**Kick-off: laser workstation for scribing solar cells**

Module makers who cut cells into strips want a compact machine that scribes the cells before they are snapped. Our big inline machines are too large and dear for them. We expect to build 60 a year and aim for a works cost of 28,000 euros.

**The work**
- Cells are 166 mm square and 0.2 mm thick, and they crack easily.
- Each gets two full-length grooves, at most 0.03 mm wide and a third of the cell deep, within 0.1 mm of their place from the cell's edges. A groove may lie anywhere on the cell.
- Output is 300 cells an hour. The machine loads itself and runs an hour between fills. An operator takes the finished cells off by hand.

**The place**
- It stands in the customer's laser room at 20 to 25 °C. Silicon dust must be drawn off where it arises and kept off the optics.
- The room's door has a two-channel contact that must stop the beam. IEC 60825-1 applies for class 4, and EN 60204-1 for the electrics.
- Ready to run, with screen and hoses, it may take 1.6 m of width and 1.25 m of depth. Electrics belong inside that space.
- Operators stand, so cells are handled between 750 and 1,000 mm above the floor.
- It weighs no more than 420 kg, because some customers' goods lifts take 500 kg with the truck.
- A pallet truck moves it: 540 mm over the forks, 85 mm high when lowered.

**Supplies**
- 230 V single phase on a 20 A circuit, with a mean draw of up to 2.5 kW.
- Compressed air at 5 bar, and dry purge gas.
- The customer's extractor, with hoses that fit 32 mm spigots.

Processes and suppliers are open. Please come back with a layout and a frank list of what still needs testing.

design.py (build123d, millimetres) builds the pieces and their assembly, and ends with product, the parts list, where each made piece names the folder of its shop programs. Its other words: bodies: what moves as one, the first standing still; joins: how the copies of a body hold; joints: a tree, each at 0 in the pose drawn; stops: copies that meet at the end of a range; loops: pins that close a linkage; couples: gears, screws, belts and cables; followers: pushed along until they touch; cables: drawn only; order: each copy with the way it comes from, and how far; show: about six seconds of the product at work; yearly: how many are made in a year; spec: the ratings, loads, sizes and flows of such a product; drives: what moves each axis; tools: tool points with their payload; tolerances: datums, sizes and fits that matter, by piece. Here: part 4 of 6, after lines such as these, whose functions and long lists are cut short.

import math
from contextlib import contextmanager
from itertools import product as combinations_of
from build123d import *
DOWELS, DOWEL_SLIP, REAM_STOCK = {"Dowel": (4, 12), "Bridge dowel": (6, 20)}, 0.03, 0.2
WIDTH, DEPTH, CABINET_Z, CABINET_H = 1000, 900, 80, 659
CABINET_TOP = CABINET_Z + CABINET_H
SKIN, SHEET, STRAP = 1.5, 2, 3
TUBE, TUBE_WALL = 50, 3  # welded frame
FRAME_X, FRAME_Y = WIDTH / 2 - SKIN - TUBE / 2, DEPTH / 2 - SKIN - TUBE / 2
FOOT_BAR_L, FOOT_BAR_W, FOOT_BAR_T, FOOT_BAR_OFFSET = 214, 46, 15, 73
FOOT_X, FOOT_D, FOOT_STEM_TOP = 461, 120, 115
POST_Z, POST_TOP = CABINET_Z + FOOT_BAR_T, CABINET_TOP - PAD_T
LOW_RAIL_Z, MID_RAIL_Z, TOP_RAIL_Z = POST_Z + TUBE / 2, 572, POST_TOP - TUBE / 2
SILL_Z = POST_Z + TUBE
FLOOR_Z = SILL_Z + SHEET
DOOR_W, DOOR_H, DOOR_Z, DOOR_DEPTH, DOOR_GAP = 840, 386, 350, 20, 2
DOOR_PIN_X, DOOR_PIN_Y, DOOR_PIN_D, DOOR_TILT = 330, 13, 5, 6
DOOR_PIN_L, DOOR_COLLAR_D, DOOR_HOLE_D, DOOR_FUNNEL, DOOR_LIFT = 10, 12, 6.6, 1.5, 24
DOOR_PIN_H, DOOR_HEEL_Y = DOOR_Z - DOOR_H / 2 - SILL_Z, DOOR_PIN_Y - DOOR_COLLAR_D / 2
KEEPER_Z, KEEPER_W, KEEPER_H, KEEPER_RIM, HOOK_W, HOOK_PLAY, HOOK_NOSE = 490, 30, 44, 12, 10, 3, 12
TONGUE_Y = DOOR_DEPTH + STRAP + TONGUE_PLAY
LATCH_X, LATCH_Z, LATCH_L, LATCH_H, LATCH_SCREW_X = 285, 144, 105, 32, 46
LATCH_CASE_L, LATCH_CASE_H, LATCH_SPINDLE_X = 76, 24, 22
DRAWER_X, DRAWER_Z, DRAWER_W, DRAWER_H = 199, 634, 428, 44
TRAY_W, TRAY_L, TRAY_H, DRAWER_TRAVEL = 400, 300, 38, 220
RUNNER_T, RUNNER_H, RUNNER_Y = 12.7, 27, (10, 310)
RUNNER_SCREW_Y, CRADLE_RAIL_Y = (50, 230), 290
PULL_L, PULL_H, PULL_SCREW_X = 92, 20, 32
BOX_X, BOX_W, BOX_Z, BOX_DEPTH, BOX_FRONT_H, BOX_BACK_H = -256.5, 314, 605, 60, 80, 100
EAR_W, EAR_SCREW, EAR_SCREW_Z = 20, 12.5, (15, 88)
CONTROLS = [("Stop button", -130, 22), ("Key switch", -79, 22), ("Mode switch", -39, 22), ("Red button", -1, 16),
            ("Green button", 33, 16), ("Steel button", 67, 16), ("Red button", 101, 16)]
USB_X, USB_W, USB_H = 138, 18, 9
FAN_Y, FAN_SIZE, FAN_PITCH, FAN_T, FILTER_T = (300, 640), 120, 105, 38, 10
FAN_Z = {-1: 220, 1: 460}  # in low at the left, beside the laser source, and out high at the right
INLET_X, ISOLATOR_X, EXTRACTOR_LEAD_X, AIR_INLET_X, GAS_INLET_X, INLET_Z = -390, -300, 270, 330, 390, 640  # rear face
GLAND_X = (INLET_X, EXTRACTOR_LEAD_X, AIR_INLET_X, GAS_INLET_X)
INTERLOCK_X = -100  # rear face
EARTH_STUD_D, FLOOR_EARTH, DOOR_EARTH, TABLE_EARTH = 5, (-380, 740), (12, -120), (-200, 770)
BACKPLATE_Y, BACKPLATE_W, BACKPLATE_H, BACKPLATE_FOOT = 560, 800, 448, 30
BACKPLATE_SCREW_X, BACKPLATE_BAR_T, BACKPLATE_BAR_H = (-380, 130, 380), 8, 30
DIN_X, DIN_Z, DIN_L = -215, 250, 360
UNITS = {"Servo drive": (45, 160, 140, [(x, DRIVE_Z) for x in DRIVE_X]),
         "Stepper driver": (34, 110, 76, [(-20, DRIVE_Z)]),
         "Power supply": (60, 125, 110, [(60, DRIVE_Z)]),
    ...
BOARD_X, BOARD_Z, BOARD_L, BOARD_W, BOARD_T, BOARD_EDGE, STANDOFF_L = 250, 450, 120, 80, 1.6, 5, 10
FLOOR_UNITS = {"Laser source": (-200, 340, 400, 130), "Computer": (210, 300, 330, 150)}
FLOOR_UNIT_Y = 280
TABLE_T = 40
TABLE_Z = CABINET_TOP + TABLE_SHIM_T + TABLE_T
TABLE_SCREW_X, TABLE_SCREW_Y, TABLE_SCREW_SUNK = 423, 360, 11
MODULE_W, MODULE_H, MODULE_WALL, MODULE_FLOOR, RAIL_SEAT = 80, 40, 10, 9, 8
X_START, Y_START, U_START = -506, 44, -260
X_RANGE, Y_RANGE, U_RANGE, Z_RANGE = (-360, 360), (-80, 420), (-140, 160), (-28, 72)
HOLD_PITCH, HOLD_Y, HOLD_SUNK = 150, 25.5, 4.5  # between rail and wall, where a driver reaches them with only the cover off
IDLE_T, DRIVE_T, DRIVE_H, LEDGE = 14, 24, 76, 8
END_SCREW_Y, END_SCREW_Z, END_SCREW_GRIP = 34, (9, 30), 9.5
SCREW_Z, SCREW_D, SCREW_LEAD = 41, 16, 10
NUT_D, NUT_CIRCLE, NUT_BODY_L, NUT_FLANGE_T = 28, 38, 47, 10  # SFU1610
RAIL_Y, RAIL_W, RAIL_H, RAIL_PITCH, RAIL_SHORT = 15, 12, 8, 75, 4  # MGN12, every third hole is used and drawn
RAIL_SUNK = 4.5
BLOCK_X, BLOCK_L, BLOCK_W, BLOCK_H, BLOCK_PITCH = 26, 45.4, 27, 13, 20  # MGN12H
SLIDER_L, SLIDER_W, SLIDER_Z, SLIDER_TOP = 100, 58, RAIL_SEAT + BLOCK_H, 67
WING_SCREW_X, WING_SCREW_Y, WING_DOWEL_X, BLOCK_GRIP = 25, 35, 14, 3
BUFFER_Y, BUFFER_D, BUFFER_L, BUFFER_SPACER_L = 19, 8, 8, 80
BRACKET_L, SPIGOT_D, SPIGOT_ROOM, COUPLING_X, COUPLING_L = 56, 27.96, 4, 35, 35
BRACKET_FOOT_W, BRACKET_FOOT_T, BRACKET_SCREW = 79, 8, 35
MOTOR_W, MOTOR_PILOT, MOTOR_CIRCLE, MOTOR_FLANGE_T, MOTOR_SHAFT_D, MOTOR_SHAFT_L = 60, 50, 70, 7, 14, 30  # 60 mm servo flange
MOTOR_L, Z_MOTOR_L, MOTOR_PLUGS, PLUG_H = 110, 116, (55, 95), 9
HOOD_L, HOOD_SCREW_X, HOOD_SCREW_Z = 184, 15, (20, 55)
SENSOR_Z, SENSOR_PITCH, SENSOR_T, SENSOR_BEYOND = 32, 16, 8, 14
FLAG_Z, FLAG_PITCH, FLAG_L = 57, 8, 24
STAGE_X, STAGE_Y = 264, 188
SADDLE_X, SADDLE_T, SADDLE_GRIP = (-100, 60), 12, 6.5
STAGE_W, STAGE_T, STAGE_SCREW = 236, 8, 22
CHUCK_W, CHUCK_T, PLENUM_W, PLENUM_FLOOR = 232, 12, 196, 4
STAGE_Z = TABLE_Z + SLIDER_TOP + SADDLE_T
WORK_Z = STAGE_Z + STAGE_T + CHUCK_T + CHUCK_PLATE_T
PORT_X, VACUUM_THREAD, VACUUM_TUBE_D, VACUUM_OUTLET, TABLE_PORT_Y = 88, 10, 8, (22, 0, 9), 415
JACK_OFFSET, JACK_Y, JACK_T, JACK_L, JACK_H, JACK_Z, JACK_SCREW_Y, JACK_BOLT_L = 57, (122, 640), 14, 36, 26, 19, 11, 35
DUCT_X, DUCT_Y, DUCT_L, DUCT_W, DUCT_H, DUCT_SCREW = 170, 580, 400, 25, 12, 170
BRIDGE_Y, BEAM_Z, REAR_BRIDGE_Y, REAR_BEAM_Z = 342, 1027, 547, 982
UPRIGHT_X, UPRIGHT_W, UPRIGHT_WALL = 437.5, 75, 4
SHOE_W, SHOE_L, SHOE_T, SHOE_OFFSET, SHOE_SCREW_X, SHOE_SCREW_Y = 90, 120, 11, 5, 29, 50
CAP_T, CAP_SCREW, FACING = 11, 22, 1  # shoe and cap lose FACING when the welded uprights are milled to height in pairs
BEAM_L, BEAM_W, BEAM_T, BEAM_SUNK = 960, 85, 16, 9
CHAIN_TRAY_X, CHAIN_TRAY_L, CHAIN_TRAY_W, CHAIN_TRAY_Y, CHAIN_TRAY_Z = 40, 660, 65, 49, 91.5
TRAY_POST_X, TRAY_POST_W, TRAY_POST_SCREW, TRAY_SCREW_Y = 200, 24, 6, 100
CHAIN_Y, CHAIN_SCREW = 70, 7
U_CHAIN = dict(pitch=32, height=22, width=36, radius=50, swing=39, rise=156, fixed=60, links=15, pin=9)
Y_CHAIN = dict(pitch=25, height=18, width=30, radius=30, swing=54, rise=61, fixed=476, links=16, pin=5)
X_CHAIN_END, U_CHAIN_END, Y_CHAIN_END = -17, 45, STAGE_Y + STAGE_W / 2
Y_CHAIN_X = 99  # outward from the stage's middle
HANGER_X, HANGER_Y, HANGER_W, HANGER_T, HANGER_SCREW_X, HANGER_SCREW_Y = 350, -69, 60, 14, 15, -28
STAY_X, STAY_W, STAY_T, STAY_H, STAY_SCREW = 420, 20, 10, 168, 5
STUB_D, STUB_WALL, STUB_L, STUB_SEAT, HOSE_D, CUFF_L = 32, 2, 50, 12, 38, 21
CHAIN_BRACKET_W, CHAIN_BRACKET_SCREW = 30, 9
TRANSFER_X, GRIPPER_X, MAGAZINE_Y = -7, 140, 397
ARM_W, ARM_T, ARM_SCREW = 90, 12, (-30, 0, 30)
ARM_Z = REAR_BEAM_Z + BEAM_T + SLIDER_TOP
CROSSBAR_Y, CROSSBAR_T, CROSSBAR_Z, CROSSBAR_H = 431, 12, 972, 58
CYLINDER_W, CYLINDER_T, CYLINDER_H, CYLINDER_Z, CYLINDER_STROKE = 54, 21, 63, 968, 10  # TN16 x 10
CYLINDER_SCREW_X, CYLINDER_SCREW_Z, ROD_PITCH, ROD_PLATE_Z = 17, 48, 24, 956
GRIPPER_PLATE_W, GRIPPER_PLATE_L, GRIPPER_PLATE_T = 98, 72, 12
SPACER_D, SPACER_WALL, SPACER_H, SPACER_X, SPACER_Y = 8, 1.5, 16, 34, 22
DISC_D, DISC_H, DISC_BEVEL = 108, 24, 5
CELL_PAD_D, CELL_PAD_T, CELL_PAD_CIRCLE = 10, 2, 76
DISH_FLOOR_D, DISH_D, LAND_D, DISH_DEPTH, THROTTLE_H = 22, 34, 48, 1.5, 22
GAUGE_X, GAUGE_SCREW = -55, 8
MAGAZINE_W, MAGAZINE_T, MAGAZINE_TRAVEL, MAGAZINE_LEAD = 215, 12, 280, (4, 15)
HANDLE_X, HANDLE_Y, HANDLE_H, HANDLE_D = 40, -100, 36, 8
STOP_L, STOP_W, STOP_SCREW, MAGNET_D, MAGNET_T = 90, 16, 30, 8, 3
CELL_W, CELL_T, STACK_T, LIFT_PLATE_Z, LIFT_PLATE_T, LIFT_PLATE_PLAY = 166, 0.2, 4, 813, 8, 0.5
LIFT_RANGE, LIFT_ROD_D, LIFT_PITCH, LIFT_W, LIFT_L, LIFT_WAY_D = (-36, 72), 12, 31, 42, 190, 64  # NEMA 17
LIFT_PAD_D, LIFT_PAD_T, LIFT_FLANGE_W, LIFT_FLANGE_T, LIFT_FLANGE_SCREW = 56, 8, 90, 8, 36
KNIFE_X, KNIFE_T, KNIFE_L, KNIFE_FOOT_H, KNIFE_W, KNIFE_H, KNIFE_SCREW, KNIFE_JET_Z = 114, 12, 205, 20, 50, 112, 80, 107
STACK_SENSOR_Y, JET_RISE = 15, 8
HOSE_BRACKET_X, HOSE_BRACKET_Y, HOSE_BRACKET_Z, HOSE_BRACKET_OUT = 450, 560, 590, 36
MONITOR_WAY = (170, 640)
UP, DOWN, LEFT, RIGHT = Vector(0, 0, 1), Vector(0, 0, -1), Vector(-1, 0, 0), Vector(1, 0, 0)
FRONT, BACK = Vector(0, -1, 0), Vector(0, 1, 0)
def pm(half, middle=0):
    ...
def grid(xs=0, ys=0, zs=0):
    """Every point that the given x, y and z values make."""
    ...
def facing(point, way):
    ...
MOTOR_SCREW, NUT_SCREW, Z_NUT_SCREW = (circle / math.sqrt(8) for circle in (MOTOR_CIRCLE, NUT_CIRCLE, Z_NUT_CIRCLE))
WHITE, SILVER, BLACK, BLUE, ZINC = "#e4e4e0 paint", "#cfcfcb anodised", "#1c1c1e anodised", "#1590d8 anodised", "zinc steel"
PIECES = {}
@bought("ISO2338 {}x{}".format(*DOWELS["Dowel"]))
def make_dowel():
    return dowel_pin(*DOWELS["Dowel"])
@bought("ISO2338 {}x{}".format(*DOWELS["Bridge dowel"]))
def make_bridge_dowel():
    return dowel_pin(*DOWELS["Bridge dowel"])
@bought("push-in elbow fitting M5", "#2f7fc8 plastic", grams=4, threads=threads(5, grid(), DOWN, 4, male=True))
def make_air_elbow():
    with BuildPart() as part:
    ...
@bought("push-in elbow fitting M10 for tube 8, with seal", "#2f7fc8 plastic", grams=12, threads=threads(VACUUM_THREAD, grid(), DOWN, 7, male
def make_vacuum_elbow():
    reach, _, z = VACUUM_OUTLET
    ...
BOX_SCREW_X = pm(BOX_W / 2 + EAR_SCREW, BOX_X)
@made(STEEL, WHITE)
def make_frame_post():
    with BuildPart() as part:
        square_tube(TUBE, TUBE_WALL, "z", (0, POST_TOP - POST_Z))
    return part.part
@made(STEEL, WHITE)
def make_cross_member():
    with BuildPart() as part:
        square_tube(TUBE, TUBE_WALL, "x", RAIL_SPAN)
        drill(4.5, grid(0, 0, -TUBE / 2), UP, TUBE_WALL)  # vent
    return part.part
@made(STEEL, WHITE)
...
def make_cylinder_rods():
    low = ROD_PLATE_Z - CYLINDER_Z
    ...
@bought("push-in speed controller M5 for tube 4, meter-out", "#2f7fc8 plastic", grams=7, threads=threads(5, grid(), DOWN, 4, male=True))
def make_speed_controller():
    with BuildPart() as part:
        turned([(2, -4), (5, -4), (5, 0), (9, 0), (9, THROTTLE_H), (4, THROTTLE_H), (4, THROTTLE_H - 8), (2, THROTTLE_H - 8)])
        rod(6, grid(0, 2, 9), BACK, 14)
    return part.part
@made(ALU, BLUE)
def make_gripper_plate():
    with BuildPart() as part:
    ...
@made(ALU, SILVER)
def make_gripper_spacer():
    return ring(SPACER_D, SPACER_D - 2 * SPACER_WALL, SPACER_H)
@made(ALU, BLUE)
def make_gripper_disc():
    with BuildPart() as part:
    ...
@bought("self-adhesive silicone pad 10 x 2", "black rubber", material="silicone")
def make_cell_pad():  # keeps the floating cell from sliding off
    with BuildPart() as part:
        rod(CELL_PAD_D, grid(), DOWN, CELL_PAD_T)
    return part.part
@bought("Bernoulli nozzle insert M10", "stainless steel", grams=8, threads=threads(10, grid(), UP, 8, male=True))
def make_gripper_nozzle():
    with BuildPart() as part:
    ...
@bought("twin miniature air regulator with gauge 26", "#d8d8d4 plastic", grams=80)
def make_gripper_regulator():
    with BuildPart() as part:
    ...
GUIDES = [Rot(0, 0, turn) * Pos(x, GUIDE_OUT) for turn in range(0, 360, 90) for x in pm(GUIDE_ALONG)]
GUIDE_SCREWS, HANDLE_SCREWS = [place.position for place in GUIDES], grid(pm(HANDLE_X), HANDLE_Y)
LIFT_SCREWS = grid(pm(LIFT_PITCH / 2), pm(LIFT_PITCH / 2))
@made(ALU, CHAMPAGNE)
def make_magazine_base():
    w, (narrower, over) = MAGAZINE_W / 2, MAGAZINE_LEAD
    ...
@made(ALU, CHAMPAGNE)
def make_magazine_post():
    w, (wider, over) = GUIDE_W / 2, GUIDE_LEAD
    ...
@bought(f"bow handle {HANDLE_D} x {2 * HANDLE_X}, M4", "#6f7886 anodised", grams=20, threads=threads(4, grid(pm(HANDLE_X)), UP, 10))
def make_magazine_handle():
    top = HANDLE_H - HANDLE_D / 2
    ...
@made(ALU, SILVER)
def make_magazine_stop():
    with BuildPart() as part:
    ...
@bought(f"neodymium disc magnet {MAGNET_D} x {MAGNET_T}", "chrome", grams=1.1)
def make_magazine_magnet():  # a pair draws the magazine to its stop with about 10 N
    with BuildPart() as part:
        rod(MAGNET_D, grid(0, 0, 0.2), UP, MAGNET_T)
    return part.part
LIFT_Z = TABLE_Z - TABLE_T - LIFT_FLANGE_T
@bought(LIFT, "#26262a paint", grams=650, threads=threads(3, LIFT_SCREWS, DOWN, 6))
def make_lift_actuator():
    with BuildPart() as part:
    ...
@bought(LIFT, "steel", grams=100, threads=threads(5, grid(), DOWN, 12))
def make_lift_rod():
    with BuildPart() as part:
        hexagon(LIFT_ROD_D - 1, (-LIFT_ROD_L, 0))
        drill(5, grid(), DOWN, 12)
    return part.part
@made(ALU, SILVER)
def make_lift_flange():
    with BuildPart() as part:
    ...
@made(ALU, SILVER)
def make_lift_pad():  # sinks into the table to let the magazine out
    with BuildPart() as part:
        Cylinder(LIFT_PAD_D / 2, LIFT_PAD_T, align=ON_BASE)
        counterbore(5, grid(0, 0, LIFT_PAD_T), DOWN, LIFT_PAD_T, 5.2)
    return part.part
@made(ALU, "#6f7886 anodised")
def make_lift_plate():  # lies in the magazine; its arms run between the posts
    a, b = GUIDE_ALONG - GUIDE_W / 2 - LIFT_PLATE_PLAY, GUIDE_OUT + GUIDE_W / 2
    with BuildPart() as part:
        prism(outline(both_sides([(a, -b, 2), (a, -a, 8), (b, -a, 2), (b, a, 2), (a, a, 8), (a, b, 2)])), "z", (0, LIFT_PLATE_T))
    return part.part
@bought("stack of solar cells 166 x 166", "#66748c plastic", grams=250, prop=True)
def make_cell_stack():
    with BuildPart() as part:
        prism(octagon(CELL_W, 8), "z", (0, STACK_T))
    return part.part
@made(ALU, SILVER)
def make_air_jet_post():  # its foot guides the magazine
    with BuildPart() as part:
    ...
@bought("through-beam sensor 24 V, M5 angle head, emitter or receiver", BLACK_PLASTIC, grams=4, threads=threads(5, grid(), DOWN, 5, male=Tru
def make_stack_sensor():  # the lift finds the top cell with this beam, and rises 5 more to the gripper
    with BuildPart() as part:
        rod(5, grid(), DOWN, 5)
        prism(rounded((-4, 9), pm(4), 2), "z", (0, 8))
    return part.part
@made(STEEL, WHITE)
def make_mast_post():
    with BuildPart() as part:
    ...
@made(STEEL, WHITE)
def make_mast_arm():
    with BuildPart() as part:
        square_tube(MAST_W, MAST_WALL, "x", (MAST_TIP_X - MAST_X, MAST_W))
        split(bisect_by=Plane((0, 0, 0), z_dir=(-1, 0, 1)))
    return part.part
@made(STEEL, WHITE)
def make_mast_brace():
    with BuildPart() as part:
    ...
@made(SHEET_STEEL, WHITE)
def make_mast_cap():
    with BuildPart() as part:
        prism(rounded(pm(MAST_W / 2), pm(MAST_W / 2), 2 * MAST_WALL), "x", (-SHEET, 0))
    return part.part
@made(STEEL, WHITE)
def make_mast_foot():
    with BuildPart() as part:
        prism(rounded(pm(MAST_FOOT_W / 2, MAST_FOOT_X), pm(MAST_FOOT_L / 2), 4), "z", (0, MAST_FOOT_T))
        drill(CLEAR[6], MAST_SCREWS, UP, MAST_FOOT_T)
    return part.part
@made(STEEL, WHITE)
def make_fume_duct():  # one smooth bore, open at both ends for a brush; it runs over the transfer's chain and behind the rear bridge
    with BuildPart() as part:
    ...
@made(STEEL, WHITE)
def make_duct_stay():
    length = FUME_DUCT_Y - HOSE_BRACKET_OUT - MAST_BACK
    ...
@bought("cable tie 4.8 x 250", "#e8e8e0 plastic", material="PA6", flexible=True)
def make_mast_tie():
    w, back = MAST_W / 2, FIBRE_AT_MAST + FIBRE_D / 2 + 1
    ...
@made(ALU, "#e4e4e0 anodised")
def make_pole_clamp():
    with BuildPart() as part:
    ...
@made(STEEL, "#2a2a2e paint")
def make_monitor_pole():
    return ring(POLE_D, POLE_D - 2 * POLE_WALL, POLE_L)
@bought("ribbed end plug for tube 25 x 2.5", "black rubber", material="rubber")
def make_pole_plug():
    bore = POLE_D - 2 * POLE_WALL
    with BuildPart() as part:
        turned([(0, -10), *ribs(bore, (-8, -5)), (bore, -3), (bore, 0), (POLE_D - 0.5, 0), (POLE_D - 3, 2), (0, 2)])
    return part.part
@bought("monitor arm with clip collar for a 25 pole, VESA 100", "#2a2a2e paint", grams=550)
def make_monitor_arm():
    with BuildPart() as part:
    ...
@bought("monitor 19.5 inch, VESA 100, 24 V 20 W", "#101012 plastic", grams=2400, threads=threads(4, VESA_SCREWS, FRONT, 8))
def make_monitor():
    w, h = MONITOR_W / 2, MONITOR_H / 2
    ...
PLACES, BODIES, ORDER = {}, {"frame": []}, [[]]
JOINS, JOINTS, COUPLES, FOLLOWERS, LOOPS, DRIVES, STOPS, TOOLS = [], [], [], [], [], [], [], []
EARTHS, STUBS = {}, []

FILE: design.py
class Bench:
    """Places copies in one frame and on one body, and notes each step."""

    def __init__(self, frame=Location(), body="frame"):
        self.frame, self.body = frame, body

    def at(self, place=Location(), body=None):
        return Bench(self.frame * place, body or self.body)

    def point(self, *p):
        return [round(v, 3) for v in (self.frame * Pos(*p)).position]

    def way(self, v):
        return [round(c, 5) for c in (self.frame * Pos(v)).position - self.frame.position]

    def copy(self, piece, place=Location()):
        PLACES.setdefault(piece, []).append(self.frame * (Pos(place) if isinstance(place, Vector) else place))
        name = f"{piece}-{len(PLACES[piece])}"
        BODIES.setdefault(self.body, []).append(name)
        return name

    def step(self, names, way=UP, travel=100, path=None, **words):
        moves = {"path": [self.way(v) for v in path]} if path else {"from": self.way(way), "travel": travel}
        ORDER[-1].append({"put": list(names), **({} if "in_place" in words else moves), **words})
        return names

    def many(self, piece, places, way=UP, travel=100, **words):
        return self.step([self.copy(piece, place) for place in places], way, travel, **words)

    def put(self, piece, place=Location(), way=UP, travel=100, **words):
        return self.many(piece, [place], way, travel, **words)[0]

    def screw(self, m, length, points, way, sunk=0, button=False, via=()):
        """Each is set with medium-strength thread lock. via: the further moves of a screw that is brought in round other pieces."""
        piece = f"{'Button screw' if button else 'Cap screw'} M{m}x{length}"
        PIECES[piece] = {"bought": f"{'ISO7380' if button else 'ISO4762'} M{m}x{length}", "finish": ZINC}
        out = length + sunk + 2
        return self.many(piece, [facing(p + way * sunk, -way) for p in points], -way, out, path=via and [-way * out, *via])

    def dowel(self, into, points, way, piece="Dowel"):
        length = DOWELS[piece][1]
        join("press", self.many(piece, [facing(p + way * length / 2, -way) for p in points], -way, 2 * length), into)

    @contextmanager
    def group(self, name, way=UP, travel=100, **words):
        ORDER.append([])
        yield
        steps = ORDER.pop()
        ORDER[-1].append({"group": name, "steps": steps})
        self.step(["@" + name], way, travel, **words)


def join(kind, some, others):
    JOINS.extend([a, b, kind] for a in ([some] if isinstance(some, str) else some) for b in ([others] if isinstance(others, str) else others))


def joint(name, kind, on, moves, at, axis, **words):
    JOINTS.append({"name": name, "type": kind, "on": on, "moves": moves, "at": at, "axis": axis, **words})


SIDES = {-1: "left", 1: "right"}
SHOP = Bench()
ENDS = [SHOP, SHOP.at(Pos(0, DEPTH) * Rot(0, 0, 180))]
TABLE = SHOP.at(Pos(0, 0, TABLE_Z))
DRAWER = SHOP.at(Pos(DRAWER_X, 0, DRAWER_Z))
# For the left and the right dust hose, and the fume hose
HOSE_BRACKETS = [SHOP.at(Pos(x, DEPTH, HOSE_BRACKET_Z) * Rot(0, 0, 90)) for x in pm(HOSE_BRACKET_X)] + [SHOP.at(Pos(WIDTH / 2, HOSE_BRACKET_Y, HOSE_BRACKET_Z))]


def weld_cabinet():
    """MIG fillets on the frame; the skins are stitch welded to it from inside."""
    y, middle = SKIN + TUBE / 2, DEPTH / 2
    posts = [end.many("Frame post", grid(pm(FRAME_X), y, POST_Z)) for end in ENDS]
    waist = []
    for end, pair, top in zip(ENDS, posts, ("Lintel", "Cross member")):
        sill = end.put("Sill", Pos(0, y, LOW_RAIL_Z), FRONT)
        waist.append(end.put("Cross member", Pos(0, y, MID_RAIL_Z), FRONT))
        join("weld", [sill, waist[-1], end.put(top, Pos(0, y, TOP_RAIL_Z), FRONT)], pair)
        for side, post in zip((-1, 1), pair):
            join("weld", end.put("Foot bar", Pos(side * (FOOT_X - FOOT_BAR_OFFSET), y, CABINET_Z) * Rot(0, 0, 90 - 90 * side), DOWN), [sill, post])
            join("weld", end.put("Table pad", Pos(side * TABLE_SCREW_X, middle - TABLE_SCREW_Y, POST_TOP)), [post, f"{top}-{len(PLACES[top])}"])
    members = {}
    for side, pair in ((-1, [posts[0][0], posts[1][1]]), (1, [posts[0][1], posts[1][0]])):
        for z in (LOW_RAIL_Z, MID_RAIL_Z, TOP_RAIL_Z):
            spot = SHOP.at(Pos(side * FRAME_X, middle, z))
            if (side, z) == (1, TOP_RAIL_Z):
                with spot.group("pole member", RIGHT):
                    members[side, z] = spot.put("Pole member")
                    join("weld", spot.put("Pole nut plate", way=FRONT, travel=120), members[side, z])
            else:
                members[side, z] = spot.put("Side member", way=RIGHT * side)
            join("weld", members[side, z], pair)
    low, mid = ([members[side, z] for side in (-1, 1)] for z in (LOW_RAIL_Z, MID_RAIL_Z))
    bearer = SHOP.put("Cross member", Pos(0, FLOOR_UNIT_Y + 70, LOW_RAIL_Z), DOWN)
    join("weld", bearer, low)
    with SHOP.group("floor", path=[UP * 20, FRONT * DEPTH]):
        floor = SHOP.put("Cabinet floor", Pos(0, middle, SILL_Z))
        join("press", clinch(SHOP, 5, [p + UP * SILL_Z for p in FLOOR_NUTS], DOWN), floor)
        join("press", SHOP.put("Earth stud", Pos(*FLOOR_EARTH, SILL_Z), DOWN), floor)
    join("weld", floor, ["Sill-1", "Sill-2", bearer])
    cradle_member = SHOP.put("Cross member", Pos(0, CRADLE_RAIL_Y, MID_RAIL_Z), UP, 250)
    join("weld", [cradle_member, SHOP.put("Backplate member", Pos(0, BACKPLATE_Y - BACKPLATE_BAR_T / 2, MID_RAIL_Z), UP, 250)], mid)
    join("weld", DRAWER.put("Drawer cradle", way=FRONT, travel=350), [waist[0], cradle_member])
    for end, member in zip(ENDS, waist):
        join("weld", end.put("Door stop", Pos(0, DOOR_DEPTH, MID_RAIL_Z - TUBE / 2), FRONT), member)
    with SHOP.group("front skin", FRONT):
        skin = SHOP.put("Front skin")
        join("press", clinch(SHOP, 4, [p + BACK * SKIN for p in SKIN_NUTS], BACK), skin)
    join("weld", skin, posts[0])
    rear = ENDS[1].put("Rear skin", way=FRONT)
    join("weld", rear, posts[1])
    skins = {-1: SHOP.put("Left skin", Pos(-WIDTH / 2), LEFT), 1: SHOP.put("Right skin", Pos(WIDTH / 2 - SKIN), RIGHT)}
    for side, skin in skins.items():
        join("weld", skin, [members[side, LOW_RAIL_Z], members[side, TOP_RAIL_Z]])
    for wall, skin in zip(HOSE_BRACKETS, (rear, rear, skins[1])):
        bracket = wall.put("Hose bracket", way=RIGHT)
        join("weld", bracket, [skin, stub(wall, Pos(HOSE_BRACKET_OUT, 0, -STUB_L / 2))])


def stub(bench, place, piece="Hose stub"):
    tube = bench.put(piece, place)
    STUBS.append((tube, bench.at(place * Pos(0, 0, STUB_L))))
    return tube


def fit_cuffs():
    while STUBS:
        tube, end = STUBS.pop(0)
        join("clamp", tube, end.put("Hose clip", travel=30))


def earth(name, face, screwed=False, via=()):
    """An earth wire's lug on a bare spot, under a nut or screw that holds nothing else."""
    EARTHS[name] = face
    face.put("Earth lug", path=[UP * 30, *via])
    if screwed:
        face.screw(5, 10, grid(0, 0, LUG_T), DOWN)
    else:
        face.put("Earth nut", Pos(0, 0, LUG_T), path=[UP * 30, *via])


def clinch(bench, m, points, way):
    PIECES[f"Clinch nut M{m}"] = {"bought": f"CLINCH M{m}"}
    return bench.many(f"Clinch nut M{m}", [facing(p, way) for p in points], way, 20)


def panel_mount(bench, piece, its_nut, lift=0, via=()):
    bench.put(piece, Pos(0, 0, lift), UP, 60)
    bench.put(its_nut, facing((0, 0, -SKIN), DOWN), path=[DOWN * SWITCH_L, *via])


def fit_electrics():
    for end in ENDS:
        spots = grid(pm(FOOT_X), SKIN + TUBE / 2)
        for spot in spots:
            with end.group(f"foot {len(PLACES.get('Foot nut', [])) + 1}", DOWN):
                end.put("Levelling foot", spot)
                end.put("Foot nut", spot + UP * (CABINET_Z - 8))
    fit_cuffs()
    earth("cabinet", SHOP.at(Pos(*FLOOR_EARTH, FLOOR_Z)), via=[BACK * 250])
    for side, y in combinations_of((-1, 1), FAN_Y):  # the left pair blows in and the right pair out; all are drawn one way round
        wall = SHOP.at(facing((side * (WIDTH / 2 - SKIN), y, FAN_Z[side]), LEFT * side))
        wall.put("Fan", travel=150)
        if side < 0:
            wall.put("Fan filter", Pos(0, 0, -SKIN), DOWN)
        wall.screw(4, 8, grid(pm(FAN_PITCH / 2), pm(FAN_PITCH / 2), -SKIN - FILTER_T), UP, FILTER_T - (SKIN if side < 0 else 0), button=True)
    for name, (x, *_) in FLOOR_UNITS.items():
        SHOP.put(name, Pos(x, FLOOR_UNIT_Y, FLOOR_Z), path=[UP * 40, FRONT * 600])
        SHOP.screw(5, 10, [p + UP * (FLOOR_Z + SHEET) for p in FLOOR_SCREWS[name]], DOWN, via=[UP * 200, FRONT * 600])
    face = SHOP.at(Pos(0, BACKPLATE_Y + SHEET))
    with SHOP.group("backplate", path=[BACK * (BACKPLATE_FOOT + 5), UP * CABINET_H]):
        plate = SHOP.put("Backplate", Pos(0, BACKPLATE_Y))
        join("press", clinch(SHOP, 4, [p + BACK * BACKPLATE_Y for p in BACKPLATE_NUTS], FRONT), plate)
        board = face.at(Pos(BOARD_X, STANDOFF_L - SHEET, BOARD_Z) * Rot(-90, 0, 0))
        join("press", board.many("Standoff", [p + DOWN * STANDOFF_L for p in BOARD_SCREWS], DOWN), plate)
    face.screw(5, 10, grid(BACKPLATE_SCREW_X, 0, MID_RAIL_Z), FRONT)
    SHOP.screw(5, 10, [p + UP * (FLOOR_Z + SHEET) for p in BACKPLATE_FOOT_SCREWS], DOWN, via=[UP * 200, FRONT * 600])
    board.put("Interface board", travel=400)
    board.screw(3, 6, [p + UP * BOARD_T for p in BOARD_SCREWS], DOWN, button=True)
    for name, unit in UNITS.items():
        face.many(name, [Pos(x, 0, z) for x, z in unit[3]], path=[BACK * 150, UP * (DOOR_Z - unit[3][0][1]), BACK * 250])
    face.screw(4, 8, [p + BACK * SHEET for p in UNIT_SCREWS], FRONT, button=True, via=[BACK * 180, UP * CABINET_H])
    with face.group("switchgear", BACK, 400):
        strip = face.put("Din strip", Pos(DIN_X, 0, DIN_Z))
        for name, (xs, *_) in SWITCHGEAR.items():
            for x in xs:
                join("clamp", face.put(name, Pos(x, 0, DIN_Z), RIGHT, DIN_L), strip)  # each slides on from the right end of the strip and is held by its spring catch
    face.screw(4, 6, [p + Vector(DIN_X, 1, DIN_Z) for p in DIN_SCREWS], FRONT, button=True)
    panel_mount(SHOP.at(facing((ISOLATOR_X, DEPTH, INLET_Z), BACK)), "Isolator switch", "Large panel nut")
    panel_mount(SHOP.at(facing((INTERLOCK_X, DEPTH, INLET_Z), BACK)), "Interlock socket", "Small panel nut")
    for x in GLAND_X:
        panel_mount(SHOP.at(facing((x, DEPTH, INLET_Z), BACK)), "Gland", "Gland nut")
    panel_mount(SHOP.at(Pos(WIDTH / 2, *MONITOR_WAY) * Plane.YZ.location), "Gland", "Gland nut", via=[RIGHT * 250, DOWN * 100])


def fit_front():
    drawer = DRAWER.at(body="drawer")
    sides = [Rot(0, 180, 0), Location()]
    with DRAWER.group("drawer", FRONT, 350):
        tray = drawer.put("Drawer tray")
        join("weld", drawer.put("Drawer front", way=FRONT), tray)
        drawer.put("Drawer pull", Pos(0, -SHEET), FRONT)
        drawer.screw(4, 8, grid(pm(PULL_SCREW_X), SKIN), FRONT, button=True)
        for side in sides:
            place = side * Pos(TRAY_W / 2)
            runner = DRAWER.at(side).step([DRAWER.copy("Runner channel", place), drawer.copy("Runner bar", place)], RIGHT)
            drawer.at(place).screw(4, 8, grid(-SKIN, RUNNER_SCREW_Y), RIGHT, button=True)
        join("rests", drawer.put("Keyboard", Pos(0, 90, SKIN - TRAY_H / 2)), tray)
    for side in sides:
        DRAWER.at(side).screw(4, 6, grid(TRAY_W / 2 + RUNNER_T + SHEET, CRADLE_SCREW_Y), LEFT, button=True, via=[BACK * 120, (side * Pos(UP * 200)).position])
    joint("drawer", "slide", "frame", "drawer", DRAWER.point(0, RUNNER_MIDDLE), [0, -1, 0], range=[0, DRAWER_TRAVEL])
    STOPS.extend({"joint": "drawer", "at": at, "between": runner} for at in (0, DRAWER_TRAVEL))
    DRAWER.put("Drawer bezel", way=FRONT)
    DRAWER.screw(4, 8, [p + FRONT * SHEET for p in BEZEL_SCREWS], BACK, button=True)

    box = SHOP.at(Pos(BOX_X, 0, BOX_Z))
    SHOP.put("Edge grommet", way=FRONT)
    with box.group("button box", FRONT):
        shell = box.put("Button box")
        join("weld", [box.put("Left box cheek", Pos(-BOX_W / 2), LEFT), box.put("Right box cheek", Pos(BOX_W / 2), RIGHT)], shell)
        box.at(PANEL).put("Stop guard", Pos(CONTROLS[0][1]))
        for piece, x, d in CONTROLS:
            panel_mount(box.at(PANEL * Pos(x)), piece, "Large panel nut" if d == 22 else "Small panel nut", 2 if piece == "Stop button" else 0)
        join("snap", box.at(PANEL).put("Usb socket", Pos(USB_X)), shell)
    SHOP.screw(4, 8, grid(BOX_SCREW_X, -SKIN, [BOX_Z + z for z in EAR_SCREW_Z]), BACK, button=True)


def fit_door(end, name):
    """It stands on two pins in the sill. Unlatched, it tilts out until its hook catches, and is lifted off from there."""
    door, heel = end.at(Pos(0, 0, DOOR_Z), name), end.point(0, DOOR_HEEL_Y, SILL_Z)
    barrels = {side: door.at(Pos(side * (LATCH_X + LATCH_SPINDLE_X), 0, LATCH_Z), f"{name} {SIDES[side]} latch") for side in SIDES}
    # The door has no hinge: it rocks on its pins' collars
    joint(name, "hinge", "frame", name, heel, end.way(RIGHT), range=[0, DOOR_TILT], lifts_off=True, after={barrel.body: 90 for barrel in barrels.values()})
    with end.group(name, path=[UP.rotate(Axis.X, DOOR_TILT) * DOOR_LIFT, FRONT * 100], turn={"at": heel, "axis": end.way(RIGHT), "angle": DOOR_TILT}):
        leaf = door.put("Door")
        join("weld", door.many("Door pin", grid(pm(DOOR_PIN_X), DOOR_PIN_Y, SILL_Z - DOOR_Z), DOWN), leaf)
        hook = door.put("Door hook", Pos(0, 0, KEEPER_Z - DOOR_Z), BACK)
        join("weld", hook, leaf)
        STOPS.append({"joint": name, "at": DOOR_TILT, "between": [hook, f"Door stop-{ENDS.index(end) + 1}"]})
        flange = door.at(Plane((-DOOR_W / 2, *DOOR_EARTH), BACK, RIGHT).location)
        join("press", flange.put("Earth stud", way=DOWN), leaf)
        earth(name, flange.at(Pos(0, 0, SKIN)))
        for side, barrel in barrels.items():
            case = door.at(Pos(side * LATCH_X, 0, LATCH_Z) * Rot(0, 90 - 90 * side, 0))
            latch = door.step([case.copy("Latch"), barrel.copy("Latch barrel")], FRONT)
            case.screw(4, 6, grid(pm(LATCH_SCREW_X), SKIN), FRONT, button=True)
            joint(barrel.body, "hinge", name, barrel.body, barrel.point(0, 5), door.way(FRONT * side), range=[0, 90], holds_by=latch)  # held by its lock
    inside = [BACK * (330 if end is SHOP else 100), UP * 350]
    for barrel in barrels.values():
        barrel.put("Latch tongue", Pos(0, TONGUE_Y), path=inside)
        barrel.put("Tongue washer", facing((0, TONGUE_Y + STRAP), BACK), path=inside)
        barrel.screw(5, 10, grid(0, TONGUE_Y + STRAP + 1.2), FRONT, via=inside)


def bearing(fixed, turning, name, place, way):
    return fixed.step([fixed.copy(f"{name} outer ring", place), turning.copy(f"{name} inner ring", place)], way, 60)[1]


def fit_sensors(fixed, places):
    """In the frame of a module whose wall is y = 0."""
    fixed.many("Axis sensor", grid(places, 0, SENSOR_Z), BACK, 20)
    fixed.screw(3, 8, [p for u in places for p in grid(pm(SENSOR_PITCH / 2, u), SENSOR_T, SENSOR_Z)], FRONT, 4.5)


def plug_in(motor):
    motor.many("Lead plug", grid(0, 0, [-z for z in MOTOR_PLUGS]), RIGHT, 12)
    motor.screw(3, 6, [p + RIGHT * SHEET for p in SOCKET_SCREWS], LEFT, button=True)


def fit_flag(moving):
    moving.put("Sensor flag", Pos(0, 0, FLAG_Z), BACK, 20)
    moving.screw(3, 6, grid(pm(FLAG_PITCH / 2), SKIN, FLAG_Z), FRONT, button=True)


def build_module(kind, axis, carriage, frame, travel, side):
    """One ball screw module; its sensors and plugs face y on the given side."""
    length, at, holds, sensors = MODULES[kind].values()
    fixed = Bench(frame)
    moving, turning = fixed.at(Pos(at), carriage), fixed.at(body=f"{axis} screw")

    def on_axis(u):
        return Pos(u, 0, SCREW_Z) * Plane.YZ.location

    with fixed.group(f"{axis} body"):
        body = fixed.put(f"{kind} body")
        for x, way in ((0, RIGHT), (length, LEFT)):
            fixed.dowel(body, [p + RIGHT * x for p in END_DOWELS], way)
    fixed.screw(4, 12, grid(holds, pm(HOLD_Y), RAIL_SEAT), DOWN, HOLD_SUNK)  # tightened for good once the axis is set square
    fixed.many(f"{kind} rail", grid(length / 2, pm(RAIL_Y), RAIL_SEAT))
    fixed.screw(3, 10, [p + UP * (RAIL_SEAT + RAIL_H) for p in rail_screws(length)], DOWN, RAIL_SUNK)
    for x in pm(-BLOCK_X):
        moving.many("Guide block", grid(x, pm(RAIL_Y), RAIL_SEAT), LEFT, at + 100)
    moving.dowel(moving.put("Slider"), [p + UP * SLIDER_TOP for p in WING_DOWELS], DOWN)
    moving.screw(3, 6, [p + UP * SLIDER_TOP for p in SLIDER_BLOCK_SCREWS], DOWN, SLIDER_TOP - SLIDER_Z - BLOCK_GRIP)
    screw, ball_nut = fixed.step([turning.copy(f"{kind} ball screw", on_axis(0)), moving.copy("Ball nut", on_axis(SLIDER_L / 2))], RIGHT, length + 20)
    moving.screw(5, 20, grid(SLIDER_L / 2 + NUT_FLANGE_T, pm(NUT_SCREW), pm(NUT_SCREW, SCREW_Z)), LEFT)
    with fixed.group(f"{axis} drive end", RIGHT):
        fixed.put("Drive plate", Pos(length))
        fixed.put("Buffer", facing((length, BUFFER_Y, SCREW_Z), LEFT), LEFT)
    fixed.screw(4, 16, grid(length + DRIVE_T, pm(END_SCREW_Y), END_SCREW_Z), LEFT, DRIVE_T - END_SCREW_GRIP)
    bearing(fixed, turning, "Thrust", on_axis(length + 4), RIGHT)
    turning.put("Lock nut", on_axis(length + 20), RIGHT)
    fixed.put("Thrust shim", on_axis(length + 20), RIGHT)
    join("press", bearing(fixed, turning, "Idle", on_axis(-9), LEFT), screw)
    with fixed.group(f"{axis} idle end", LEFT):
        fixed.put("Idle plate")
        stop = fixed.at(facing((0, BUFFER_Y, SCREW_Z), RIGHT))
        if kind == "X":
            stop.put("Buffer spacer")
        stop.put("Buffer", Pos(0, 0, BUFFER_SPACER_L if kind == "X" else 0))
    fixed.screw(4, 16, grid(-IDLE_T, pm(END_SCREW_Y), END_SCREW_Z), RIGHT, IDLE_T - END_SCREW_GRIP)
    fixed.put("Motor bracket", on_axis(length + DRIVE_T), RIGHT)
    fixed.screw(4, 16, grid(length + DRIVE_T + BRACKET_FOOT_T, pm(BRACKET_SCREW), SCREW_Z), LEFT)
    coupling = turning.put("Coupling", on_axis(length + COUPLING_X), RIGHT)
    flange = length + DRIVE_T + BRACKET_L
    place = on_axis(flange) * Rot(0, 0, 90 - 90 * side) * Rot(180, 0, 0)
    motor = fixed.step([fixed.copy("Servo motor", place), turning.copy("Servo shaft", place)], RIGHT)
    join("clamp", coupling, [screw, motor[1]])
    fixed.screw(5, 75, grid(flange + MOTOR_FLANGE_T, pm(MOTOR_SCREW), pm(MOTOR_SCREW, SCREW_Z)), LEFT)
    plug_in(fixed.at(place))
    fixed.put(f"{kind} cover")
    fixed.screw(3, 6, cover_screws(length), DOWN, button=True)
    fixed.put("Motor hood", Pos(length))
    for s in (-1, 1):
        fixed.screw(3, 6, grid(length + HOOD_SCREW_X, s * (MODULE_W / 2 + SKIN), HOOD_SCREW_Z), FRONT * s, button=True)
    wall = Rot(0, 0, 90 - 90 * side) * Pos(0, MODULE_W / 2)
    fit_sensors(fixed.at(wall), [side * u for u in sensors])
    fit_flag(moving.at(wall))

    joint(axis, "slide", "frame", carriage, moving.point(0, 0, RAIL_SEAT + RAIL_H), fixed.way(RIGHT), range=list(travel))
    joint(turning.body, "hinge", "frame", turning.body, fixed.point(length + 12, 0, SCREW_Z), fixed.way(RIGHT))
    COUPLES.append({"follows": turning.body, "drive": axis, "ratio": -360 / SCREW_LEAD, "between": [screw, ball_nut], "unit": True})
    # 1.27 N m (3.8 at peak) on a lead of 10, at 88 per cent
    DRIVES.append({"joint": axis, "by": motor, "rated": 700, "peak": 2100, "speed": 300})
    return moving


def y_frame(side):
    return Pos(side * STAGE_X, Y_START, TABLE_Z) * Rot(0, 0, 90)


X_FRAME, U_FRAME = Pos(X_START, BRIDGE_Y, BEAM_Z + BEAM_T), Pos(U_START, REAR_BRIDGE_Y, REAR_BEAM_Z + BEAM_T)
UPRIGHT_RAIL = Plane((0, 0, 0), x_dir=UP, z_dir=FRONT).location
STANDING, HANGING = (Plane((0, 0, 0), x_dir=BACK, z_dir=way).location for way in (UP, DOWN))  # an elbow that points to the rear


def fit_lift():
    flange, pad = SHOP.at(Pos(0, MAGAZINE_Y, LIFT_Z)), Bench(Pos(0, MAGAZINE_Y, LIFT_PLATE_Z - LIFT_PAD_T), "lift")
    with flange.group("stack lift", DOWN):
        flange.put("Lift flange")
        actuator = flange.step([flange.copy("Lift actuator"), pad.copy("Lift rod")], DOWN)
        flange.screw(3, 8, [p + UP * LIFT_FLANGE_T for p in LIFT_SCREWS], DOWN, LIFT_FLANGE_T / 2)
        pad.put("Lift pad")
        pad.screw(5, 12, grid(0, 0, LIFT_PAD_T), DOWN, 5.2)
    flange.screw(5, 16, LIFT_FLANGE_SCREWS, UP)
    joint("stack lift", "slide", "frame", "lift", flange.point(0, 0, -10), [0, 0, 1], range=list(LIFT_RANGE))
    DRIVES.append({"joint": "stack lift", "by": actuator, "rated": 150, "peak": 200, "speed": 30})


def fit_table():
    SHOP.many("Table shim", [p + UP * CABINET_TOP for p in TABLE_SCREWS])
    with TABLE.group("table", UP, LIFT_L + 50):
        table = TABLE.put("Table")
        fit_lift()
        TABLE.many("Vacuum elbow", [Pos(p) * STANDING for p in TABLE_PORTS])
        TABLE.many("Vacuum elbow", [Pos(p + DOWN * TABLE_T) * HANGING for p in TABLE_PORTS], DOWN)
        earth("table", TABLE.at(Pos(*TABLE_EARTH, -TABLE_T) * Rot(180, 0, 0)), screwed=True)
    seats = [p + DOWN * (TABLE_SCREW_SUNK + 2) for p in TABLE_SCREWS]
    TABLE.many("Table washer", seats)
    TABLE.screw(10, 40, TABLE_SCREWS, DOWN, TABLE_SCREW_SUNK)
    join("press", [TABLE.put(name, way) for name, way in WAYS.items()], table)
    TABLE.many("Cable duct", [Pos(x, DUCT_Y) * Rot(0, 0, 90) for x in pm(DUCT_X)])
    TABLE.screw(4, 8, [p + UP * SHEET for p in DUCT_SCREWS], DOWN, button=True)


def build_stage(side):
    slider = build_module("Y", f"{SIDES[side]} Y", f"{SIDES[side]} stage", y_frame(side), Y_RANGE, side)
    with slider.group(f"{SIDES[side]} saddle"):
        slider.dowel(slider.put("Stage saddle", Pos(0, 0, SLIDER_TOP)), grid(STAGE_DOWELS, 0, SLIDER_TOP + SADDLE_T), DOWN)
    slider.screw(5, 16, [p + UP * (SLIDER_TOP + SADDLE_T) for p in WING_SCREWS], DOWN, SADDLE_T - SADDLE_GRIP)
    for x, y, out in JACKS:
        if x * side > 0:  # the four of this module: two push it inward and two outward
            jack = TABLE.at(Pos(x, y) * Rot(0, 0, 90 - 90 * out))
            jack.put("Jack mount")
            jack.screw(5, 30, grid(0, pm(JACK_SCREW_Y), JACK_H), DOWN, 5.5)
            jack.put("Jack nut", facing((JACK_T / 2, 0, JACK_Z), RIGHT), RIGHT, 30)
            jack.put("Jack bolt", facing((MODULE_W / 2 - JACK_OFFSET + JACK_BOLT_L, 0, JACK_Z), RIGHT), RIGHT, 40)
    chain = Chain(f"{SIDES[side]} stage chain", Y_CHAIN, TABLE.at(Pos(side * (STAGE_X + Y_CHAIN_X)) * Rot(0, 0, 90)), 1, Y_CHAIN_END, slider.body)
    held = chain.first.put("Stage chain fixed end")
    chain.first.screw(3, 10, chain.anchor("fixed", CHAIN_PLATE), DOWN)
    chain.string("Stage chain", held, pins=False)
    stage = Bench(Pos(side * STAGE_X, STAGE_Y, STAGE_Z) * Rot(0, 0, 90 - 90 * side), slider.body)
    floor = UP * (STAGE_T + PLENUM_FLOOR)
    with stage.group(f"{SIDES[side]} stage plate"):
        stage.put("Stage plate")
        stage.put("Vacuum elbow", Pos(PORT_X) * Rot(0, 0, 90 - 90 * side) * HANGING, DOWN)
    chain.last.screw(4, 8, chain.anchor("moving", -STRAP), UP, button=True)
    stage.put("Chuck body", Pos(0, 0, STAGE_T))  # body and plate are laid on a film of flange sealant
    stage.screw(5, 20, [p + floor for p in STAGE_SCREWS], DOWN)
    chuck = stage.put("Chuck plate", Pos(0, 0, STAGE_T + CHUCK_T))
    stage.screw(4, 16, [p + UP * (WORK_Z - STAGE_Z) for p in CHUCK_SCREWS], DOWN, 4.5)
    TOOLS.append({"on": chuck, "at": [side * STAGE_X, STAGE_Y, WORK_Z], "payload_kg": 5})
    return chain


def build_magazine():
    """With the lift down it is pulled out by its handle, and is filled in the open."""
    base = TABLE.at(Pos(0, MAGAZINE_Y))
    cassette, stack = base.at(body="magazine"), Bench(Pos(0, MAGAZINE_Y, LIFT_PLATE_Z), "stack")
    magnets = (0, MAGAZINE_W / 2, MAGAZINE_T / 2)
    with base.group("magazine stop"):
        stop = TABLE.put("Magazine stop", Pos(0, STOP_Y))
        join("glue", base.put("Magazine magnet", facing(magnets, BACK), FRONT), stop)
    TABLE.screw(5, 16, grid(pm(STOP_SCREW), STOP_Y, MAGAZINE_T), DOWN, 5.5)
    for side in (-1, 1):
        knife = base.at(Rot(0, 0, 90 - 90 * side) * Pos(KNIFE_X))
        with knife.group(f"{SIDES[side]} air jet"):
            knife.put("Air jet post")
            knife.put("Air elbow", Pos(KNIFE_T / 2, 0, KNIFE_JET_Z) * Rot(0, 90, 0), RIGHT)
            knife.put("Stack sensor", Pos(KNIFE_T / 2, side * STACK_SENSOR_Y, KNIFE_JET_Z) * Rot(0, 90, 0), RIGHT)
    TABLE.screw(5, 30, [p + UP * KNIFE_FOOT_H for p in KNIFE_SCREWS], DOWN)
    with base.group("magazine", UP, 150):
        floor = cassette.put("Magazine base")
        cassette.many("Magazine post", [Pos(0, 0, MAGAZINE_T) * place for place in GUIDES])
        cassette.screw(4, 12, GUIDE_SCREWS, UP, 4.5)
        cassette.put("Magazine handle", Pos(0, HANDLE_Y, MAGAZINE_T))
        cassette.screw(4, 16, HANDLE_SCREWS, UP, 4.5)
        join("glue", cassette.put("Magazine magnet", facing(magnets, FRONT), BACK), floor)
    plate = stack.put("Lift plate")
    join("rests", stack.put("Cell stack", Pos(0, 0, LIFT_PLATE_T)), plate)
    joint("magazine", "slide", "frame", "magazine", base.point(0, 0, MAGAZINE_T / 2), [0, -1, 0], range=[0, MAGAZINE_TRAVEL],
          after={"stack lift": LIFT_RANGE[0]}, comes_out=True, lifts_off=True)
    STOPS.append({"joint": "magazine", "at": 0, "between": [floor, stop]})
    joint("stack", "slide", "magazine", "stack", stack.point(0), [0, 0, 1], range=[TABLE_Z + MAGAZINE_T - LIFT_PLATE_Z, LIFT_RANGE[1]], comes_out=True)
    FOLLOWERS.append({"joint": "stack", "between": [plate, "Lift pad-1"], "toward": -1})


def build_bridge(name, y, beam_z):
    for side in (-1, 1):
        leg = TABLE.at(Pos(side * UPRIGHT_X, y) * Rot(0, 0, 90 - 90 * side))
        with leg.group(f"{name} {SIDES[side]} upright".lower()):
            shoe = leg.put("Upright shoe")
            tube = leg.put(f"{name} upright", Pos(0, 0, SHOE_T))
            cap = leg.put("Upright cap", Pos(0, 0, beam_z - TABLE_Z - CAP_T))
            join("weld", tube, [shoe, cap])
            leg.dowel(cap, grid(0, 0, beam_z - TABLE_Z), DOWN, "Bridge dowel")
        leg.screw(8, 25, [p + UP * SHOE_T for p in SHOE_SCREWS], DOWN)
    beam = SHOP.at(Pos(0, y, beam_z))
    if name == "Rear":
        with beam.group("rear beam"):
            bar = beam.put("Beam")
            mouths = beam.many("Hose ring", grid(pm(HANGER_X)), DOWN)
            beam.screw(5, 20, [p for x in pm(HANGER_X) for p in grid(pm(HANGER_SCREW_X, x), HANGER_SCREW_Y, -HANGER_T)], UP)
            for x, mouth in zip(pm(HANGER_X), mouths):
                join("glue", stub(beam, Pos(x, HANGER_Y, -STUB_SEAT), "Port stub"), mouth)
            fit_cuffs()
            beam.many("Hose stay", grid(pm(STAY_X), -BEAM_W / 2), FRONT)
            beam.screw(4, 16, [p for x in pm(STAY_X) for p in grid(pm(STAY_SCREW, x), -BEAM_W / 2 - STAY_T, BEAM_T / 2)], BACK)
    else:
        bar = beam.put("Beam")
    beam.screw(8, 16, [p + Vector(x, 0, BEAM_T) for x in pm(UPRIGHT_X) for p in CAP_SCREWS], DOWN, BEAM_SUNK)
    beam.dowel(bar, grid(0, 0, BEAM_T), DOWN)
    # The bridge is set square, and then each shoe is reamed with the table and pinned
    TABLE.dowel("Table-1", [p for p in under_shoes(SHOE_DOWELS) if abs(p.Y - y) < SHOE_L / 2], DOWN, "Bridge dowel")
    return beam


def fit_tray(beam):
    beam.many("Tray post", grid(pm(TRAY_POST_X)), path=[BACK * 20, UP * 150])
    beam.screw(4, 16, grid(TRAY_POST_SCREW_X, BEAM_W / 2 + TRAY_POST_FOOT, BEAM_T / 2), FRONT, via=[RIGHT * 22, UP * 200, FRONT * 600])
    beam.put("Chain tray", Pos(0, 0, CHAIN_TRAY_Z))
    beam.screw(4, 8, grid(TRAY_POST_SCREW_X, TRAY_SCREW_Y, CHAIN_TRAY_Z + SHEET), DOWN, button=True)
    return beam.at(Pos(0, CHAIN_Y, CHAIN_TRAY_Z + SHEET))

class Chain:
    """A cable chain. Its frame lies on the fixed pin, with x toward the bend."""

    def __init__(self, name, sizes, bed, toward, end_x, carriage):
        self.name, self.sizes, self.toward = name, sizes, toward
        self.end = toward * (end_x - sizes["fixed"])
        self.bench = bed.at(Pos(sizes["fixed"], 0, sizes["height"] / 2) * Rot(0, 0, 90 - 90 * toward))
        self.first, self.last = self.bench.at(Pos(-sizes["pitch"])), self.bench.at(Pos(self.end, 0, sizes["rise"]) * Rot(0, -180, 0), carriage)
        self.pins = self.laid(0)
        self.links = [self.bench.at(Pos(x, 0, z) * Rot(0, -heading, 0), f"{name} link {i + 1}")
                      for i, ((x, z), heading) in enumerate(zip(self.pins, self.headings(self.pins)[1:-1]))]

    def laid(self, travel):
        """The pins on the lower run, the bend, and the upper run that leaves it toward the moving pin."""
        pitch, r, rise, count = (self.sizes[key] for key in ("pitch", "radius", "rise", "links"))
        end = self.end + self.toward * travel
        centre = (count * pitch - math.pi * r + end) / 2

        def at(s):
            turn = math.atan2(rise - r, end - centre) + math.asin(r / math.hypot(rise - r, end - centre))
            angle, beyond = min(max((s - centre) / r, 0), turn), max(s - centre - turn * r, 0)
            return min(s, centre) + r * math.sin(angle) + beyond * math.cos(turn), r - r * math.cos(angle) + beyond * math.sin(turn)

        for _ in range(10):
            pins, s = [at(0)], 0
            for _ in range(count):
                s += pitch
                for _ in range(5):
                    s += pitch - math.dist(at(s), pins[-1])
                pins.append(at(s))
            centre += (end - pins[-1][0]) / 2
        return pins

    @staticmethod
    def headings(pins):
        return [0] + [math.degrees(math.atan2(abs(b[1] - a[1]), b[0] - a[0])) for a, b in zip(pins, pins[1:])] + [180]

    def bends(self, travel):
        headings = self.headings(self.laid(travel))
        return [b - a for a, b in zip(headings, headings[1:-1])]

    def rolled(self, travel):
        headings = self.headings(self.laid(travel))[1:-1]
        free = [min(zip(self.links, headings), key=lambda pair: abs(pair[1] - aim))[0] for aim in (60, 125)]
        return {link.body: round(now - drawn, 3) for link, now, drawn in zip(self.links, self.bends(travel), self.bends(0)) if link not in free}

    def anchor(self, end, above):
        """The two screws of an end link, at a height above its floor's outer face."""
        return grid(anchor_x(self.sizes, end), pm(CHAIN_SCREW), above - self.sizes["height"] / 2)

    def string(self, piece, held, pins):
        """Adds link after link to the fixed end, as far as the moving end."""
        pitch, w, before = self.sizes["pitch"], self.sizes["width"], self.first
        for link, bend in zip(self.links + [self.last], self.bends(0) + [0]):
            kind = f"{piece} moving end" if link is self.last else f"{piece} link"
            # The small chains' cheeks spring over moulded pins, and the large chain's pins snap in
            name = link.put(kind, way=RIGHT.rotate(Axis.Y, bend / 2), travel=pitch) if pins else link.put(kind, in_place="opened")
            for out in (FRONT, BACK) if pins else ():
                join("press", before.put("Chain pin", facing(RIGHT * pitch + out * (w / 2 - CHAIN_PLATE), out), out, 20), held)
            before, held = link, name
        for before, link, drawn in zip([self.first] + self.links, self.links, self.bends(0)):
            joint(link.body, "hinge", before.body, link.body, link.point(0), link.way(FRONT), limp=True,
                  range=[round(end - drawn, 2) for end in (0, self.sizes["swing"])])
        LOOPS.append({"between": [self.links[-1].body, self.last.body], "at": self.last.point(0), "axis": self.last.way(BACK)})

    def fit(self, piece, bracket, at, pins):
        """On a tray, with its moving end under a bracket."""
        hanger = Bench(Pos(at), self.last.body)
        hanger.put(bracket)
        hanger.screw(4, 8, grid(pm(CHAIN_BRACKET_SCREW), STRAP), FRONT, button=True)
        with self.bench.group(self.name, RIGHT, WIDTH):
            self.string(piece, self.first.put(f"{piece} fixed end"), pins)
        self.first.screw(4, 6, self.anchor("fixed", -SHEET), UP, button=True)
        self.last.screw(4, 8, self.anchor("moving", -STRAP), UP, button=True)


def build_transfer():
    beam = build_bridge("Rear", REAR_BRIDGE_Y, REAR_BEAM_Z)
    slider = build_module("Transfer", "transfer", "transfer carriage", U_FRAME, U_RANGE, 1)
    slider.put("Transfer arm", Pos(0, 0, SLIDER_TOP))
    slider.screw(5, 16, [p + UP * (SLIDER_TOP + ARM_T) for p in WING_SCREWS], DOWN, ARM_T - SADDLE_GRIP)
    bar = Bench(Pos(TRANSFER_X, CROSSBAR_Y), slider.body)
    bar.put("Crossbar", Pos(0, 0, CROSSBAR_Z), FRONT)
    bar.screw(5, 16, grid(ARM_SCREW, 0, ARM_Z + ARM_T / 2), BACK, 5.5)
    bar.put("Gripper regulator", Pos(GAUGE_X, 0, GAUGE_Z), FRONT)
    bar.screw(4, 16, grid(pm(GAUGE_SCREW, GAUGE_X), -16, GAUGE_Z), BACK, 8)
    for side, name in SIDES.items():
        x = TRANSFER_X + side * GRIPPER_X
        body = Bench(Pos(x, CYLINDER_Y, CYLINDER_Z), slider.body)
        plate = Bench(Pos(x, MAGAZINE_Y, ROD_PLATE_Z - GRIPPER_PLATE_T), f"{name} gripper")
        disc = plate.at(Pos(0, 0, -SPACER_H - DISC_H))
        with body.group(plate.body, FRONT):
            cylinder = body.step([body.copy("Cylinder body"), body.at(body=plate.body).copy("Cylinder rods")])
            body.many("Speed controller", CYLINDER_PORTS)
            plate.put("Gripper plate", way=DOWN)
            plate.screw(4, 16, grid(ROD_PLATE_SCREW_X, CYLINDER_Y - MAGAZINE_Y), UP, 4.5)
            plate.many("Gripper spacer", [p + DOWN * SPACER_H for p in SPACERS], DOWN)
            with disc.group(f"{name} disc", DOWN):
                face = disc.put("Gripper disc")
                disc.put("Gripper nozzle", Pos(0, 0, DISH_DEPTH), DOWN)
                join("glue", disc.at(Pos(0, 0, DISH_DEPTH)).many("Cell pad", PolarLocations(CELL_PAD_CIRCLE / 2, 3), DOWN), face)
                disc.put("Air elbow", Pos(0, 0, DISC_H) * Rot(0, 0, 90 + 90 * side))
            plate.screw(4, 30, [p + UP * GRIPPER_PLATE_T for p in SPACERS], DOWN, 7)
        body.screw(4, 20, [p + FRONT * CYLINDER_T / 2 for p in CYLINDER_SCREWS], BACK, 9)
        joint(f"{name} pick", "slide", slider.body, plate.body, body.point(0, 0, 10), [0, 0, 1], range=[-CYLINDER_STROKE, 0])
        # Two pistons of 16 on rods of 8, at 5 bar
        DRIVES.append({"joint": f"{name} pick", "by": cylinder, "rated": 150, "peak": 200, "speed": 100})
        TOOLS.append({"on": face, "at": disc.point(0), "payload_kg": 0.02})
    chain = Chain("transfer chain", U_CHAIN, fit_tray(beam), 1, U_CHAIN_END, slider.body)
    chain.fit("Small chain", "Transfer chain bracket", U_BRACKET, pins=False)
    return chain
